**Kick-off: counter sign holder stand**

Shops want a price card above the goods on the counter, read from the front and from behind the till. We will make an adjustable stand for it, 50,000 a year, at a factory cost of no more than €4.

**Card.** ISO 216 A4 portrait, 210 × 297 mm, ±2 mm. With a sleeve of the same size it is up to 2 mm thick and weighs up to 1 N. Staff change it on the spot.

**Setting.** The card's lower edge must reach 480 mm above the counter and come down from its top height by at least 150 mm. It must stay at any height between and face any way. Staff reset it a few times a week, without tools and with no more than 30 N on the control.

**Base.** It slides under stacked goods: at most 2 mm thick there, with at least 140 mm clear of the upright. Footprint at most 250 × 180 mm.

**Rough use**
- At full height, with its card, it comes back from a 15° tilt.
- A hand rests on the middle of the top with 10 N.
- People pull or push the moving part with 100 N at either end of its travel, and the control with 50 N at its ends.
- They pick the stand up by the sign.

**Surroundings.** Indoors, wiped with household cleaner.

**Delivery.** At most 600 g, in a carton of 400 × 250 × 60 mm inside. The buyer puts it together by hand.

**Means.** We have saws and lathes, injection moulding, wire bending, welding, acrylic cutting and folding, presses, screen printing and a packing line. Regular suppliers do castings, extrusions and drawn tube, plating, powder coating, anodising, springs and fasteners.

The designer's answer:

**1. What the counter does to the stand**

The stand is light, so most side loads tip it before they strain it. With its card it weighs about 6 N, and the nearest base edge will be about 80 mm from its centre of mass. The pole then sees about 0.5 N·m before the stand falls. The harder cases are a hand on top, pulls at the stops and the push on the lock.

**2. Raising a card that is read from both sides**

A frame sliding on one fixed tube is simple, but the tube would cross one face of the card. Plug-in extensions give only steps. I choose two telescoping tubes below the frame.

- The outer tube is 13 × 1.2 mm and 300 long; the inner is 9.4 × 1 mm and 249.5 long. Both are aluminium 6063-T6.
- With the base held fast and 50 N on the lock's lever, a 12 × 0.7 mm outer tube would reach 50 × 250 / 66 = 189 MPa, about its yield. At 13 × 1.2 mm it is 50 × 250 / 120 = 104 MPa. A 14 × 0.7 mm tube would do too, but its wider bore needs a stop sleeve 1.85 mm thick, too stiff to snap on.
- Travel is 180 mm. The card's lower edge moves from 367 to 547 mm above the counter.
- Closed, the pole is 300 + 15 + 25 + 15 = 355 mm long, which suits the carton.
- The inner tube is weakest at its 8.6 mm neck: 500 N·mm / 28 mm³ = 18 MPa.

**3. Staying upright on a thin foot**

A plastic plate at the brief's full 250 × 180 × 2 mm weighs only 94 g. The centre of mass then lies about 400 mm up, and the stand falls at arctan(90/400) = 13°. Steel is the cheap way to put weight low.

- The plate is 220 × 160 × 1.5 mm DC01 with one round end: 32,440 mm² × 1.5 × 7.85 mg/mm³ = 382 g.
- With the card, the centre of mass is about 223 mm up: arctan(80/223) = 20°.
- A 2 mm plate would add 127 g and break the 600 g limit.
- The pole stands 62 mm from the round end, which leaves 141 mm beyond its foot for the goods. At 35 mm, a hand of 10 N on a frame corner that stands out over this end would tip the stand: 10 × (109 − 35) = 740 N·mm against 6 × 82 = 490. At 62 mm it is 10 × (109 − 62) = 470 N·mm against 6.2 × 96 = 595.

An M6 countersunk head is deeper than this sheet. A 4 mm dimple therefore takes a 3.3 mm button head and keeps it 0.7 mm off the counter.

**4. Locking without turning the sign**

A twist collet tends to turn the card as it tightens. A spring button in holes gives fixed heights and facings. I use a cam lever that presses a pad on the inner tube.

- The cam has a radius of 3.5 mm and an offset of 1.5 mm. Shut, it stands 30° past dead centre, 0.2 mm below its peak, so the pad holds it shut.
- The pad is 3.5 mm of 90 Shore A TPU. Its squeeze is 1.0 mm as drawn, less 0.15 for the tube's play and 0.1 for the pin's: 0.75 mm.
- A swing of 105° draws the cam back by 0.91 mm. The pad then has 0.16 mm of room and springs back by itself, so no metal spring is needed. That serves the cost aim.
- The lever is PA6-GF30 for stiffness. The finger works at its very tip, 34 mm from its pin: at 27 mm it would need 36 N where tolerances add up, and 34 mm brings this to 36 × 27 / 34 = 29 N.
- The lock body is acetal, which slides well on the tube.

**5. Tubes that neither scrape nor part**

The inner tube runs in a 9.7 mm bore in the lock body. An acetal sleeve at its foot, 10.3 mm across, runs in the outer tube's 10.6 mm bore. It is slit and only 0.85 mm thick, so that it springs over the inner tube's end. Aluminium does not rub on aluminium. At full height the guides span 42 mm, so 0.3 mm of play allows a lean of 0.4° before the lock closes.

The sleeve is also the upper stop, because it cannot enter the 9.7 mm bore. The clip landing on the lock body is the lower stop.

**6. One moulding around the card**

Two frame halves would need welding or gluing 50,000 times a year. The cost aim favours one ABS moulding, with its card channel formed by a flat core that draws out through the top.

- The channel is 213 mm wide at its floor and 214.6 at the top, for cards up to 212.
- Its gap grows from 2.4 to 3.2 mm, which lets the core draw and takes 2 mm of card and sleeve.
- The window is 194 × 281 mm on both sides. The card drops in from above and its weight keeps it there.

**7. Holding the frame without hiding the card**

A T-shaped clip in clear ABS grips the frame's lower rim and covers only 8.5 mm of its 12 mm border. Two lips hook over the rim's 1 mm step. Rails lift the rim 4.5 mm off the channel floor, which lengthens the jaws to about 10 mm. Opening each by 1.2 mm strains it by 1.5 × 1.7 × 1.2 / 10² = 3 %. On the floor itself the jaw would be under 6 mm long and the strain over 9 %.

**8. Joints that push together but do not drop off**

Drafted bores cannot grip a tube, so both push fits use three parallel crush ribs. In the base socket they are 0.08 mm tight, and 0.2 mm over the lowest 6 mm, because the 397 g base hangs there when someone lifts the sign. The clip's ribs are 0.1 mm tight and held to ±0.05, as its wall is only about 1 mm.

The clip's ribs alone may slip at an estimated 18 N, so a 2 mm spring pin runs across clip and tube. At 100 N it bears on the clip's two walls with 100 / (2 × 2 × 1) = 25 MPa, about half the yield of ABS. It grips the tube only; the clip's holes are wider, so that it puts no lasting stress on the clear plastic.

The socket's foot bears on the plate with its rim and the outer ends of its ribs. The insert stays 0.45 mm clear of the dimple, so the foot seats first. At 0.6 N·m the screw pulls with about 0.6 / (0.2 × 0.006) = 500 N.

**Making**

- Plate: pierced, dimpled and blanked from strip, deburred, powder coated. The dimple has 45° walls.
- Tubes: bought drawn to 0.03 mm, then sawn, faced, chamfered and anodised. The outer is knurled under the lock body; the inner is necked and cross-drilled.
- Frame, clip, socket, lock body, lever, pad and sleeve: injection moulded, which the volume pays for. They need draft, and side cores or pins for the lock's window and bores.
- Bought: M6 × 12 button-head screw, brass M6 insert moulded into the socket, headed 3 × 10 mm knurled pin, slotted 2 × 12 mm spring pin.

**Assembly**

1. Screw the plate to the socket.
2. Snap the sleeve into the inner tube's neck and slide both into the outer tube.
3. Press the lock body over the inner tube onto the outer.
4. Insert the pad and the lifted lever; press in the pin.
5. Push on the clip with its holes in line with the tube's; press in the spring pin.
6. The buyer pushes the pole into the socket and the frame into the clip.

**Check against the brief**

- Card size, thickness, both faces: met, as up to 212 × 299 × 2 mm goes into 213 × 301 × 2.4 mm, with a window on each side. It slides out if the stand is turned upside down. Changing it on the spot: to be tested, as its top edge lies about 4 mm down in the slot and fingers must push it up through the window.
- Reach 480 mm, travel 150 mm: met, 547 and 180. Any height and facing: free to set; that it stays there after long clamping is to be tested.
- Control 30 N: not shown. At the lever's very tip the estimate is 25 × 27 / 34 = 20 N, and 29 N where tolerances add up, but a finger 5 mm further in then needs 36 × 27 / 29 = 34 N. The arm must be made longer and its stress worked out again, and the force must be measured on the tightest parts.
- Base: met, 220 × 160 × 1.5 mm, 141 mm clear.
- Tilt 15°: met, 20°. If goods hold the base down, an estimated 5 N sideways on the sign's top rolls the frame out of its clip. The stiffer jaws called for below must prevent this too.
- Hand of 10 N: to be tested. Estimates are 12 N before frame, clip and pole buckle together, reckoned on the safe side with a 12 mm outer tube, and 90 N of lock hold, falling to 26 N with a loose fit and a pad that has taken a set. A hand on a frame corner that stands out over the plate's round end does not tip the stand.
- 100 N at the stops: downward, missed if the push comes on the frame's top, which buckles at an estimated 18 N, reckoned likewise. A stiffer clip alone will not do: even held rigidly along its foot, the ABS frame buckles at about π² × 2300 × 1200 / (4 × 305²) = 73 N. Frame, jaws and pole must all be made stiffer, worked out together for 100 N either way, and may hide more of the card. Upward, missed: the tubes' stop sees only 11 MPa and the clip is pinned to its tube, but the socket may slip at an estimated 19 N, and the lock body's hold on the outer tube's knurl is still to be tested. A spring button must lock the socket, and its ribs can then be eased for the buyer's hands. Button and ribs must be tried out together, so that the pole neither rocks nor jams. The model below does not yet have these stiffer parts, the button, the longer lever or the stiffened plate, and all must be in it before tools are ordered.
- 50 N on the control: the arm sees about 50 × 26.6 / 17 = 78 MPa. Both stops are to be tested; the open one takes about 440 N on a narrow edge. With the base held fast and the pole unsupported, the outer tube reaches 104 MPa, below its yield of about 190: met there. The 1.5 mm plate may bend at the foot first: held down on one side, it sees 50 × 290 / 60 = 242 MPa even if its full width shares the load, and DC01 may yield from about 140. It must be stiffened there, then tested.
- Lifting by the sign: to be tested; the joints carry about 4 N.
- Mass 600 g: met as drawn, about 540 g. The stiffer frame, clip, pole and plate, the longer lever and the button must share the other 60 g, and the tilt must be worked out again with them.
- Carton: met as drawn, with a 355 mm pole, 218 mm frame and 48.5 mm base; base on frame takes 48.5 + 9.5 = 58 of the 60 mm.
- Assembly by hand: no tools needed; effort to be tested, as a tight socket may take 250 N; its ribs must be eased once the button locks it.
- Cleaner: to be tested, above all on the clear clip, which stays under stress.
- €4: not costed; this must be done with the stiffer parts and the button included. The stamped plate, one-piece frame and springless lock serve it.

design.py (build123d, millimetres) builds the pieces and their assembly, and ends with product, the parts list, where each made piece names the folder of its shop programs. Its other words: bodies: what moves as one, the first standing still; joins: how the copies of a body hold; joints: a tree, each at 0 in the pose drawn; after: joints that move first; holds_by: the pair that keeps a setting, or hand, or load; flexible: thin and springy; stops: copies that meet at the end of a range; order: each copy with the way it comes from, and how far; show: about six seconds of the product at work; carries: the load of its use; yearly: how many are made in a year; spec: the ratings, loads, sizes and flows of such a product; tolerances: datums, sizes and fits that matter, by piece.

FILE: design.py
"""Countertop showcard stand: A4 frame on a telescopic pole with a cam lock."""
from math import acos, cos, degrees, radians, sin, tan

from build123d import *


# Mouldings
DRAFT, CORE_DRAFT = 1, 0.5
EDGE_R = 0.7  # rounded edges of the grey mouldings
LEAD = 0.5  # lead-in at the mouth of a seat
SEAT_RIBS, SEAT_RIB, SEAT_PLAY = 3, 2, 0.1  # a push-fit seat is clear of its tube and grips it on crush ribs

# Base plate
PLATE_L, PLATE_W, PLATE_T, PLATE_R = 220, 160, 1.5, 6
POLE_FROM_END = 62  # far enough in that a hand on a frame corner does not tip the stand over its round end
DIMPLE_D, DIMPLE_H = 12, 4  # keeps the screw's head off the counter
SCREW_HOLE = 6.6  # for an M6 screw

# Bought parts
SCREW_D, SCREW_L, SCREW_HEAD_D, SCREW_HEAD_H, SCREW_KEY = 6, 12, 10.5, 3.3, 4  # ISO 7380 M6 x 12, tightened to 0.6 Nm
INSERT_D, INSERT_L = 9, 10  # knurled brass insert M6, moulded in
PIN_D, PIN_L, PIN_HEAD_D, PIN_HEAD_H = 3, 10, 5, 1  # knurled for 2 mm under its head, by which it is prised out
CLIP_PIN_D, CLIP_PIN_L, CLIP_PIN_GRIP = 2, 12, 0.1  # slotted spring pin, drawn slightly over its hole in the inner tube

# Tubes, both cold drawn, within 0.03 on the diameter
OUTER_D, OUTER_L = 13, 300
INNER_D = 9.4
OUTER_WALL, OUTER_CHAMFER, INNER_WALL, INNER_CHAMFER = 1.2, 0.2, 1, 0.5
KNURL_FROM, KNURL_L = 3, 8  # on the outer tube, under the lock body
NECK_D, NECK_FROM = 8.6, 3  # the inner tube's neck, in which the stop sleeve lies
OVERLAP = 30  # of the two tubes at full height
GUIDE_PLAY = 0.3  # on the diameter, in the lock body and in the outer tube
STROKE, RAISED = 180, 79  # whole travel, and how far the pole is drawn out

# Base socket
SOCKET_D, SOCKET_H = 18.4, 47
FOOT_D, FOOT_H = 33, 7
FOOT_WALL, FOOT_RIB, FOOT_RIBS = 2.2, 1.4, 6
TUBE_SEAT, SOCKET_GRIP = 15, 0.08  # the pole is pushed in by hand
SOCKET_BITE, BITE_L = 0.2, 6  # the ribs are tighter at the seat's floor, so that the base hangs safely on a lifted pole
DIMPLE_ROOM = 0.45

# Lock body, measured down from its top
LOCK_D, LOCK_H = 17, 36
GUIDE_L, LOCK_GRIP = 15, 0.1
LUG_REACH, LUG_R, LUG_H = 17.5, 7.5, 14
LUG_TOE, LUG_SWEEP = 16, 122
LUG_W, SLOT_W, SLOT_FLOOR = 11, 5.3, 8.2
BRIDGE_T, WINDOW_H = 3, 8.5
PIVOT_X, PIVOT_Z = 12, -7.5
PIN_HOLE, PIN_DEPTH = 2.95, 10.1  # blind in the front ear

# Cam lever, measured from its pivot
LEVER_W, LEVER_HOLE = 5, 3.2
CORE_HOLE, CORE_AT = 2.2, (0.1, -4.3)  # cores out the head
CAM_R, CAM_THROW, PAST_CENTRE = 3.5, 1.5, 30  # shut, the eccentric has dropped 0.2 past dead centre
CAM_FROM = 55  # where the cam's track begins
LEVER_SWING = 105
ARM_OUT, ARM_ROOT_T, ARM_T = 2, 4.5, 3.8
ARM_ROOT, ARM_L = 7.4, 29
TIP_R, TIP_ANGLE = 5, 50
HEEL_L = 6.4  # shut, the heel lies on the slot's floor
BACK_X, BACK_FROM, BACK_TO = 3.9, 2.6, 5.6  # open, the back lies on the bridge

# Pressure pad
PAD_T, PAD_PLAY = 3.5, 0.1  # squeezed 0.75 once tube and pin have taken up their play
PAD_BITE = 0.5  # the pad is drawn at its free size, half way into tube and cam; it springs back when the lever opens

# Stop sleeve
SLEEVE_PLAY, SLEEVE_SLIT = 0.2, 1.5  # along the neck; the slit lets it spring over the tube's end

# Frame
FRAME_W, FRAME_H, FRAME_R = 218, 305, 10
BORDER, WINDOW_R = 12, 8
RIM_W, RIM_EDGE, STEP_EDGE, FLANGE_EDGE = 5.5, 2, 0.3, 0.4
RIM_T, FLANGE_T = 9.5, 7.5
CHANNEL_W, CHANNEL_GAP, CHANNEL_FLOOR = 213, 2.4, 4  # takes an ISO 216 A4 card of up to 212 across
MOUTH_W, MOUTH_GAP = 214.6, 3.2  # the channel widens toward the slot in the top

# T-clip, measured from the underside of its channel
CLIP_L, CLIP_H = 66, 15
CUP_D, CUP_L, CUP_DEPTH = 12, 25, 24.5
CUP_GRIP, CUP_TOLERANCE = 0.1, 0.05  # on the ribs' crests, to which the core pin is tuned and gauged; it is pushed on by hand
CLIP_PIN_AT, CLIP_PIN_ROOM = 19, 0.4  # up from the cup's mouth; the clip's holes are clear of the spring pin
JAW_T, CLIP_FLOOR, CLIP_R = 1.7, 2, 2
RAIL_W, RAIL_Y, RAIL_TOP = 1.7, 2.1, 6.5
LIP_L, JAW_RIB_W, JAW_RIB_H = 29, 1.2, 0.3
LIP_HOOK, LIP_NOSE = 10, 0.5  # slope of the underside that hooks over the rim, height of the face on the flange
LIP_PINCH = 0.2  # the flange holds each jaw this far open

# Places
PLATE_END = PLATE_L - POLE_FROM_END
BOSS_Z = DIMPLE_H + DIMPLE_ROOM
OUTER_Z = PLATE_T + TUBE_SEAT
LOCK_Z = OUTER_Z + OUTER_L + GUIDE_L
INNER_L = OVERLAP + STROKE + GUIDE_L + CUP_DEPTH
SLEEVE_L = OVERLAP - NECK_FROM - SLEEVE_PLAY
INNER_Z = LOCK_Z + RAISED + CUP_DEPTH - INNER_L
CLIP_Z = LOCK_Z + RAISED + CUP_L
FRAME_Z = CLIP_Z + RAIL_TOP
PIVOT = (PIVOT_X, 0, LOCK_Z + PIVOT_Z)
WINDOW_Z = -BRIDGE_T - WINDOW_H / 2
CAM_X, CAM_Z = -CAM_THROW * cos(radians(PAST_CENTRE)), CAM_THROW * sin(radians(PAST_CENTRE))

UP = (Align.CENTER, Align.CENTER, Align.MIN)
DOWN = (Align.CENTER, Align.CENTER, Align.MAX)


def make_base_plate():
    with BuildPart() as plate:
        with BuildSketch() as outline:
            with BuildLine():
                centre = PLATE_W / 2 - POLE_FROM_END
                sides = Polyline((centre, -PLATE_W / 2), (PLATE_END, -PLATE_W / 2), (PLATE_END, PLATE_W / 2), (centre, PLATE_W / 2))
                ThreePointArc(sides @ 1, (-POLE_FROM_END, 0), sides @ 0)
            make_face()
            fillet(outline.vertices().group_by(Axis.X)[-1], PLATE_R)
        extrude(amount=PLATE_T)
        with Locations((0, 0, PLATE_T)):
            Cone(DIMPLE_D / 2 + DIMPLE_H, DIMPLE_D / 2, DIMPLE_H, align=UP)
        Cone(DIMPLE_D / 2 + DIMPLE_H, DIMPLE_D / 2, DIMPLE_H, align=UP, mode=Mode.SUBTRACT)
        Hole(SCREW_HOLE / 2)
    return plate.part


def ribbed_seat(diameter, depth, steps):
    # the room for a tube's end, from its floor up: a drafted bore with parallel V ribs, whose crests give; a step is a grip and its length
    with BuildPart() as seat:
        with BuildSketch():
            Circle((diameter + SEAT_PLAY) / 2)
        extrude(amount=depth, taper=-CORE_DRAFT)
        for grip, length in steps:
            with BuildPart(mode=Mode.PRIVATE) as rib:
                with BuildSketch():
                    RegularPolygon(SEAT_RIB, 4)
                extrude(amount=length)
                chamfer(rib.edges().group_by(Axis.Z)[-1], LEAD)
            with PolarLocations((diameter - grip) / 2 + SEAT_RIB, SEAT_RIBS):
                add(rib.part, mode=Mode.SUBTRACT)
    return seat.part


def make_base_socket():
    with BuildPart() as socket:
        with BuildSketch():
            Circle(FOOT_D / 2)
        extrude(amount=FOOT_H, taper=DRAFT)
        with BuildSketch(Plane.XY.offset(FOOT_H)):
            Circle(SOCKET_D / 2)
        extrude(amount=SOCKET_H - FOOT_H, taper=CORE_DRAFT)
        rims = socket.edges().filter_by(GeomType.CIRCLE).group_by(Axis.Z)
        fillet(rims[1] + rims[-1], EDGE_R)
        # ribbed pockets under the foot, and room for the dimple
        with BuildSketch():
            Circle(FOOT_D / 2 - FOOT_WALL)
            Circle(DIMPLE_D / 2, mode=Mode.SUBTRACT)
            with PolarLocations(FOOT_D / 4, FOOT_RIBS):
                Rectangle(FOOT_D / 2, FOOT_RIB, mode=Mode.SUBTRACT)
        extrude(amount=FOOT_H - FOOT_WALL, taper=DRAFT, mode=Mode.SUBTRACT)
        Cone(DIMPLE_D / 2 + DIMPLE_ROOM + BOSS_Z, DIMPLE_D / 2 + DIMPLE_ROOM, BOSS_Z, align=UP, mode=Mode.SUBTRACT)
        # seat for the tube, room for the insert
        with Locations((0, 0, TUBE_SEAT)):
            depth = SOCKET_H - TUBE_SEAT
            add(ribbed_seat(OUTER_D, depth, [(SOCKET_GRIP, depth), (SOCKET_BITE, BITE_L)]), mode=Mode.SUBTRACT)
        Hole(INSERT_D / 2)
    return socket.part


def tube(diameter, wall, length, end_chamfer):
    with BuildPart() as piece:
        with BuildSketch():
            Circle(diameter / 2)
            Circle(diameter / 2 - wall, mode=Mode.SUBTRACT)
        extrude(amount=length)
        chamfer(piece.edges().filter_by(GeomType.CIRCLE).group_by(SortBy.RADIUS)[-1], end_chamfer)
    return piece.part


def make_outer_tube():
    return tube(OUTER_D, OUTER_WALL, OUTER_L, OUTER_CHAMFER)


def make_inner_tube():
    with BuildPart() as inner:
        add(tube(INNER_D, INNER_WALL, INNER_L, INNER_CHAMFER))
        with BuildSketch(Plane.XY.offset(NECK_FROM)):
            Circle(INNER_D)
            Circle(NECK_D / 2, mode=Mode.SUBTRACT)
        extrude(amount=OVERLAP - NECK_FROM, mode=Mode.SUBTRACT)
        # cross hole for the spring pin that holds the clip
        with Locations(Location((0, 0, INNER_L - CUP_DEPTH + CLIP_PIN_AT), (90, 0, 0))):
            Cylinder(CLIP_PIN_D / 2, 2 * INNER_D, mode=Mode.SUBTRACT)
    return inner.part


def make_stop_sleeve():
    # snaps into the inner tube's neck, runs in the outer tube and meets the lock's shoulder at full height
    with BuildPart() as sleeve:
        with BuildSketch():
            Circle((OUTER_D - GUIDE_PLAY) / 2 - OUTER_WALL)
            Circle(NECK_D / 2, mode=Mode.SUBTRACT)
            Trapezoid(SLEEVE_SLIT, OUTER_D / 2, 90 + DRAFT, align=(Align.CENTER, Align.MIN), mode=Mode.SUBTRACT)
        extrude(amount=SLEEVE_L)
    return sleeve.part


def make_lock_body():
    seat_r = (OUTER_D - LOCK_GRIP) / 2
    with BuildPart() as lock:
        with BuildSketch(Plane.XZ):
            with BuildLine():
                top = Line((0, 0), (LUG_REACH - LUG_R, 0))
                nose = JernArc(top @ 1, top % 1, LUG_R, -LUG_SWEEP)
                Polyline(nose @ 1, (LUG_TOE, -LUG_H), (0, -LUG_H), (0, 0))
            make_face()
        extrude(amount=LUG_W / 2, taper=DRAFT, both=True)
        fillet(lock.faces().filter_by(Axis.Y).edges(), EDGE_R)
        with BuildPart() as sleeve:
            Cylinder(LOCK_D / 2, LOCK_H, align=DOWN)
            fillet(sleeve.edges().filter_by(GeomType.CIRCLE), EDGE_R)
        # guide for the inner tube above, seat for the outer tube below
        Hole((INNER_D + GUIDE_PLAY) / 2)
        with Locations(Plane((0, 0, -LOCK_H), z_dir=(0, 0, -1))):
            CounterSinkHole(seat_r, seat_r + LEAD, LOCK_H - GUIDE_L, 60)
        # slot for the lever, stop face on the bridge, window for the pad
        with Locations((SLOT_FLOOR, 0, -BRIDGE_T)):
            Box(LUG_REACH, SLOT_W, LUG_H, align=(Align.MIN, Align.CENTER, Align.MAX), mode=Mode.SUBTRACT)
        with Locations(Location((PIVOT_X, 0, PIVOT_Z), (0, -LEVER_SWING, 0))):
            Box(BACK_X, SLOT_W, LUG_H, align=(Align.MIN, Align.CENTER, Align.MAX), mode=Mode.SUBTRACT)
        with Locations((0, 0, WINDOW_Z)):
            Box(LUG_REACH, SLOT_W, WINDOW_H, align=(Align.MIN, Align.CENTER, Align.CENTER), mode=Mode.SUBTRACT)
        with Locations(Plane((PIVOT_X, LUG_W / 2, PIVOT_Z), z_dir=(0, 1, 0))):
            CounterSinkHole(PIN_HOLE / 2, (PIN_HOLE + LEAD) / 2, PIN_DEPTH, 60)
    return lock.part


def make_cam_lever():
    heel, arm_x = SLOT_FLOOR - PIVOT_X, ARM_OUT - ARM_T / 2
    with BuildPart() as lever:
        with BuildSketch(Plane.XZ):
            with BuildLine():
                cam = CenterArc((CAM_X, CAM_Z), CAM_R, CAM_FROM, 180 - CAM_FROM + degrees(acos((CAM_X - heel) / CAM_R)))
                arm = Polyline(cam @ 1, (heel, -HEEL_L), (ARM_OUT - ARM_ROOT_T, -ARM_ROOT), (ARM_OUT - ARM_T, -ARM_L), (ARM_OUT, -ARM_L),
                               (ARM_OUT, -ARM_ROOT), (BACK_X, -BACK_TO), (BACK_X, -BACK_FROM))
                TangentArc(cam @ 0, arm @ 1, tangent=-(cam % 0))
            make_face()
            SlotArc(Edge.make_circle(TIP_R, Plane((arm_x + TIP_R, -ARM_L, 0)), 180, 180 + TIP_ANGLE), ARM_T)
        extrude(amount=LEVER_W / 2, taper=DRAFT, both=True)
        fillet(lever.faces().filter_by(Axis.Y).edges(), EDGE_R)
        with Locations(Plane.XZ):
            Hole(LEVER_HOLE / 2)
            with Locations(CORE_AT):
                Hole(CORE_HOLE / 2)
    return lever.part


def make_pressure_pad():
    # the shut cam squeezes it against the inner tube
    with BuildPart() as pad:
        with BuildSketch(Plane.YZ.offset(INNER_D / 2 + PAD_T)):
            RectangleRounded(SLOT_W - PAD_PLAY, WINDOW_H - PAD_PLAY, 0.5)
        extrude(amount=-2 * PAD_T, taper=DRAFT)
        Cylinder(INNER_D / 2, WINDOW_H, mode=Mode.SUBTRACT)
    return pad.part


def make_t_clip():
    jaw, nose, root = RIM_T / 2, FLANGE_T / 2 - LIP_PINCH, CLIP_FLOOR / 2
    step, slope = RAIL_TOP + RIM_W, tan(radians(LIP_HOOK))
    tip = step + (jaw - STEP_EDGE - nose) * slope
    with BuildPart() as clip:
        Box(CLIP_L, jaw + JAW_T, CLIP_H, align=(Align.CENTER, Align.MIN, Align.MIN))
        draft(clip.faces() - clip.faces().filter_by(Axis.Y), Plane.ZX, DRAFT)
        fillet(clip.faces().sort_by(Axis.Y)[-1].edges().sort_by(Axis.Z)[0], CLIP_R)
        with BuildSketch(Plane.YZ):
            with Locations((0, CLIP_FLOOR)):
                RectangleRounded(2 * jaw, CLIP_H, 1, align=(Align.CENTER, Align.MIN))
        extrude(amount=CLIP_L / 2, taper=-CORE_DRAFT, both=True, mode=Mode.SUBTRACT)
        # the lip hooks over the frame's rim and pinches its flange, at any place along a closed side
        back = jaw + JAW_T / 2
        with BuildSketch(Plane.YZ):
            Polygon((nose, tip), (back, tip - (back - nose) * slope), (back, CLIP_H - LEAD), (jaw, CLIP_H - 0.1), (nose, tip + LIP_NOSE), align=None)
        extrude(amount=LIP_L / 2, both=True)
        with BuildSketch(Plane.XZ.offset(-back)):
            with Locations((0, CLIP_R)):
                Rectangle(JAW_RIB_W, tip - CLIP_R, align=(Align.CENTER, Align.MIN))
        extrude(amount=-JAW_T / 2 - JAW_RIB_H, taper=DRAFT)
        # the frame stands on two rails, which thin toward their ends
        with BuildPart():
            for x in (LEAD - CLIP_L / 2, 0, CLIP_L / 2 - LEAD):
                with BuildSketch(Plane.YZ.offset(x)):
                    with Locations((RAIL_Y, root)):
                        Rectangle(RAIL_W - 2 * abs(x) * tan(radians(CORE_DRAFT)), RAIL_TOP - root, align=(Align.CENTER, Align.MIN))
            loft(ruled=True)
        mirror(about=Plane.XZ)
        with Locations((0, 0, -CUP_L)):
            Cylinder(CUP_D / 2, CUP_L + CLIP_R, align=UP)
        with Locations(Location((0, 0, CUP_DEPTH - CUP_L), (180, 0, 0))):
            add(ribbed_seat(INNER_D, CUP_DEPTH, [(CUP_GRIP, CUP_DEPTH)]), mode=Mode.SUBTRACT)
        with Locations(Location((0, 0, CLIP_PIN_AT - CUP_L), (90, 0, 0))):
            Cylinder((CLIP_PIN_D + CLIP_PIN_ROOM) / 2, 2 * CUP_D, mode=Mode.SUBTRACT)
    return clip.part


def card_room():
    # channel on three sides of the frame and entry slot in its top
    with BuildPart() as room:
        with BuildSketch(Plane.XY.offset(CHANNEL_FLOOR)):
            Rectangle(CHANNEL_W, CHANNEL_GAP)
        with BuildSketch(Plane.XY.offset(FRAME_H)):
            Rectangle(MOUTH_W, MOUTH_GAP)
        loft(ruled=True)
        fillet(room.edges().filter_by(Axis.Y).group_by(Axis.Z)[0], 1)
    return room.part


def make_frame():
    middle = Plane.XZ.shift_origin((0, 0, FRAME_H / 2))
    with BuildPart() as frame:
        with BuildSketch(middle):
            RectangleRounded(FRAME_W, FRAME_H, FRAME_R)
        extrude(amount=RIM_T / 2, taper=DRAFT)
        fillet(frame.faces().sort_by(Axis.Y)[0].edges(), RIM_EDGE)
        with BuildSketch(middle.offset(FLANGE_T / 2)):
            RectangleRounded(FRAME_W - 2 * RIM_W, FRAME_H - 2 * RIM_W, FRAME_R - RIM_W)
        extrude(amount=RIM_T / 2, taper=-DRAFT, mode=Mode.SUBTRACT)
        fillet(frame.faces().sort_by(Axis.Y)[0].inner_wires()[0].edges(), STEP_EDGE)
        with BuildSketch(middle):
            RectangleRounded(FRAME_W - 2 * BORDER, FRAME_H - 2 * BORDER, WINDOW_R)
        extrude(amount=RIM_T / 2, taper=-DRAFT, mode=Mode.SUBTRACT)
        fillet(frame.faces().filter_by(Axis.Y).sort_by(Axis.Y)[1].edges(), FLANGE_EDGE)
        mirror(about=Plane.XZ)
        add(card_room(), mode=Mode.SUBTRACT)
    return frame.part


def make_base_screw():
    with BuildPart() as screw:
        Cylinder(SCREW_HEAD_D / 2, SCREW_HEAD_H, align=UP)
        fillet(screw.edges().sort_by(Axis.Z)[-1], 2.8)
        Cylinder(SCREW_D / 2, SCREW_L, align=DOWN)
        with BuildSketch(Plane.XY.offset(SCREW_HEAD_H)):
            RegularPolygon(SCREW_KEY / 2, 6, major_radius=False)
        extrude(amount=-2.1, mode=Mode.SUBTRACT)
    return screw.part


def make_insert():
    with BuildPart() as insert:
        Cylinder(INSERT_D / 2, INSERT_L, align=UP)
        Hole(SCREW_D / 2)
    return insert.part


def make_pivot_pin():
    with BuildPart() as pin:
        Cylinder(PIN_D / 2, PIN_L, align=DOWN)
        chamfer(pin.edges().sort_by(Axis.Z)[0], 0.3)
        Cylinder(PIN_HEAD_D / 2, PIN_HEAD_H, align=UP)
    return pin.part


def make_clip_pin():
    with BuildPart() as pin:
        Cylinder((CLIP_PIN_D + CLIP_PIN_GRIP) / 2, CLIP_PIN_L)
    return pin.part


if __name__ == "__main__":
    assembly = Compound(children=[
        Location((0, 0, 0)) * make_base_plate(),  # Base plate-1
        Location((0, 0, PLATE_T)) * make_base_socket(),  # Base socket-1
        Location((0, 0, PLATE_T + BOSS_Z)) * make_insert(),  # Insert-1
        Location((0, 0, DIMPLE_H), (180, 0, 0)) * make_base_screw(),  # Base screw-1
        Location((0, 0, OUTER_Z)) * make_outer_tube(),  # Outer tube-1
        Location((0, 0, LOCK_Z)) * make_lock_body(),  # Lock body-1
        Location((-PAD_BITE, 0, LOCK_Z + WINDOW_Z)) * make_pressure_pad(),  # Pressure pad-1
        Location(PIVOT) * make_cam_lever(),  # Cam lever-1
        Location((PIVOT_X, LUG_W / 2, LOCK_Z + PIVOT_Z), (-90, 0, 0)) * make_pivot_pin(),  # Pivot pin-1
        Location((0, 0, INNER_Z)) * make_inner_tube(),  # Inner tube-1
        Location((0, 0, INNER_Z + OVERLAP - SLEEVE_L)) * make_stop_sleeve(),  # Stop sleeve-1
        Location((0, 0, CLIP_Z)) * make_t_clip(),  # T-clip-1
        Location((0, 0, CLIP_Z - CUP_L + CLIP_PIN_AT), (90, 0, 0)) * make_clip_pin(),  # Clip pin-1
        Location((0, 0, FRAME_Z)) * make_frame(),  # Frame-1
    ])

product = {
    "name": "Showcard stand A4 with telescopic pole",
    "yearly": 50000,

    "pieces": {
        "Base plate": {"folder": "base_plate", "material": "steel DC01", "finish": "#8a8d90 paint"},  # powder coat
        "Base socket": {"folder": "base_socket", "material": "ABS", "finish": "#a9abb2 plastic"},
        "Outer tube": {"folder": "outer_tube", "material": "aluminium 6063-T6", "finish": "aluminium"},
        "Inner tube": {"folder": "inner_tube", "material": "aluminium 6063-T6", "finish": "aluminium"},
        "Stop sleeve": {"folder": "stop_sleeve", "material": "acetal (POM)", "finish": "white plastic", "flexible": True},
        "Lock body": {"folder": "lock_body", "material": "acetal (POM)", "finish": "#a9abb2 plastic"},
        "Cam lever": {"folder": "cam_lever", "material": "PA6-GF30", "finish": "#a9abb2 plastic"},
        "Pressure pad": {"folder": "pressure_pad", "material": "TPU", "finish": "grey plastic"},  # 90 Shore A
        "T-clip": {"folder": "t_clip", "material": "ABS", "finish": "clear", "flexible": True},  # the clear grade, MABS
        "Frame": {"folder": "frame", "material": "ABS", "finish": "#9c141e plastic"},
        "Base screw": {"bought": f"ISO7380 M{SCREW_D}x{SCREW_L}", "finish": "zinc steel"},
        "Insert": {"bought": f"knurled mould-in insert M{SCREW_D} x {INSERT_L}, {INSERT_D} across", "material": "brass", "finish": "brass", "grams": 3,
                   "threads": [{"male": False, "d": SCREW_D, "pitch": 1, "from": [0, 0, 0], "to": [0, 0, INSERT_L]}]},
        "Pivot pin": {"bought": f"headed knurled pin {PIN_D} x {PIN_L}, 3.25 over the knurl", "material": "mild steel", "finish": "zinc steel", "grams": 0.7},
        "Clip pin": {"bought": f"slotted spring pin {CLIP_PIN_D} x {CLIP_PIN_L}", "material": "spring steel", "finish": "zinc steel", "grams": 0.2},
    },
    "bodies": {
        "stand": ["Base plate-1", "Base socket-1", "Insert-1", "Base screw-1", "Outer tube-1", "Lock body-1", "Pressure pad-1", "Pivot pin-1"],
        "lever": ["Cam lever-1"],
        "head": ["Inner tube-1", "Stop sleeve-1", "T-clip-1", "Clip pin-1", "Frame-1"],
    },
    "joins": [
        ["Outer tube-1", "Base socket-1", "press"],
        ["T-clip-1", "Inner tube-1", "press"],
        ["Clip pin-1", "Inner tube-1", "press"],
        # the outer tube's top, the pin and the insert bite into the plastic with knurls, which are drawn plain
        ["Lock body-1", "Outer tube-1", "press"],
        ["Pivot pin-1", "Lock body-1", "press"],
        ["Base socket-1", "Insert-1", "overmould"],
        ["Stop sleeve-1", "Inner tube-1", "snap"],
        ["Frame-1", "T-clip-1", "snap"],
        ["Frame-1", "T-clip-1", "clamp"],
    ],
    "joints": [
        # the pad holds the lever shut; let go when open, it sinks until its cam touches the pad
        {"name": "lever", "type": "hinge", "on": "stand", "moves": "lever", "at": list(PIVOT), "axis": [0, -1, 0],
         "range": [0, LEVER_SWING], "holds_by": ["Pressure pad-1", "Cam lever-1"]},
        {"name": "pole", "type": "turn-slide", "on": "stand", "moves": "head", "at": [0, 0, LOCK_Z], "axis": [0, 0, 1],
         "range": [-RAISED, STROKE - RAISED], "after": {"lever": LEVER_SWING}, "holds_by": ["Pressure pad-1", "Inner tube-1"]},
    ],
    "stops": [
        {"joint": "lever", "at": 0, "between": ["Cam lever-1", "Lock body-1"]},
        {"joint": "lever", "at": LEVER_SWING, "between": ["Cam lever-1", "Lock body-1"]},
        {"joint": "pole.slide", "at": -RAISED, "between": ["T-clip-1", "Lock body-1"]},
        {"joint": "pole.slide", "at": STROKE - RAISED, "between": ["Stop sleeve-1", "Lock body-1"]},
    ],

    "order": [
        {"put": ["Insert-1"]},
        {"put": ["Base socket-1"], "from": [0, 0, 1], "travel": 20},  # it is moulded over the insert
        {"put": ["Base plate-1"], "from": [0, 0, -1], "travel": 10},
        {"put": ["Base screw-1"], "from": [0, 0, -1], "travel": 20},
        {"group": "pole", "steps": [
            {"put": ["Inner tube-1"]},
            {"put": ["Stop sleeve-1"], "from": [0, 0, -1], "travel": OVERLAP + 5},
            {"put": ["Outer tube-1"], "from": [0, 0, -1], "travel": INNER_L},
            {"put": ["Lock body-1"], "from": [0, 0, 1], "travel": INNER_L},
            {"put": ["Pressure pad-1"], "from": [1, 0, 0], "travel": 20},
            {"put": ["Cam lever-1"], "from": [1, 0, 0], "travel": 20},  # it is pinned lifted, off the pad, and shut afterwards
            {"put": ["Pivot pin-1"], "from": [0, 1, 0], "travel": 15},
            {"put": ["T-clip-1"], "from": [0, 0, 1], "travel": 30},
            {"put": ["Clip pin-1"], "from": [0, 1, 0], "travel": 15},
        ]},
        {"put": ["@pole"], "from": [0, 0, 1], "travel": SOCKET_H},
        {"put": ["Frame-1"], "from": [0, 0, 1], "travel": 15},
    ],
    # one pin forms the clip's bore and its ribs, so the band holds for both
    "tolerances": {"T-clip": {"features": [{"at": [0, 0, -CUP_L / 2], "size": [-CUP_TOLERANCE, CUP_TOLERANCE]}]}},
    "carries": [{"on": ["Frame-1"], "newtons": 1}],  # card and poster sleeve
    "spec": {
        "size": [None, PLATE_W, FRAME_Z + FRAME_H],
        "grams": 540,
        "loads": [
            {"joint": "lever", "newtons": 50},  # a finger's full force against either stop
            {"joint": "pole.slide", "newtons": 100},  # a hand's pull or push against either stop
            {"on": "Frame-1", "newtons": 10, "way": [0, 0, -1], "at": [0, 0, FRAME_Z + FRAME_H]},  # a resting hand
        ],
    },
    "show": [
        {"move": {"lever": LEVER_SWING}, "seconds": 0.8},
        {"move": {"pole.slide": -RAISED}, "seconds": 1},
        {"move": {"pole.slide": STROKE - RAISED}, "seconds": 1.5},
        {"move": {"pole.turn": 60}, "seconds": 0.8},
        {"move": {"pole.slide": 0, "pole.turn": 0}, "seconds": 1.2},
        {"move": {"lever": 0}, "seconds": 0.8},
    ],
}
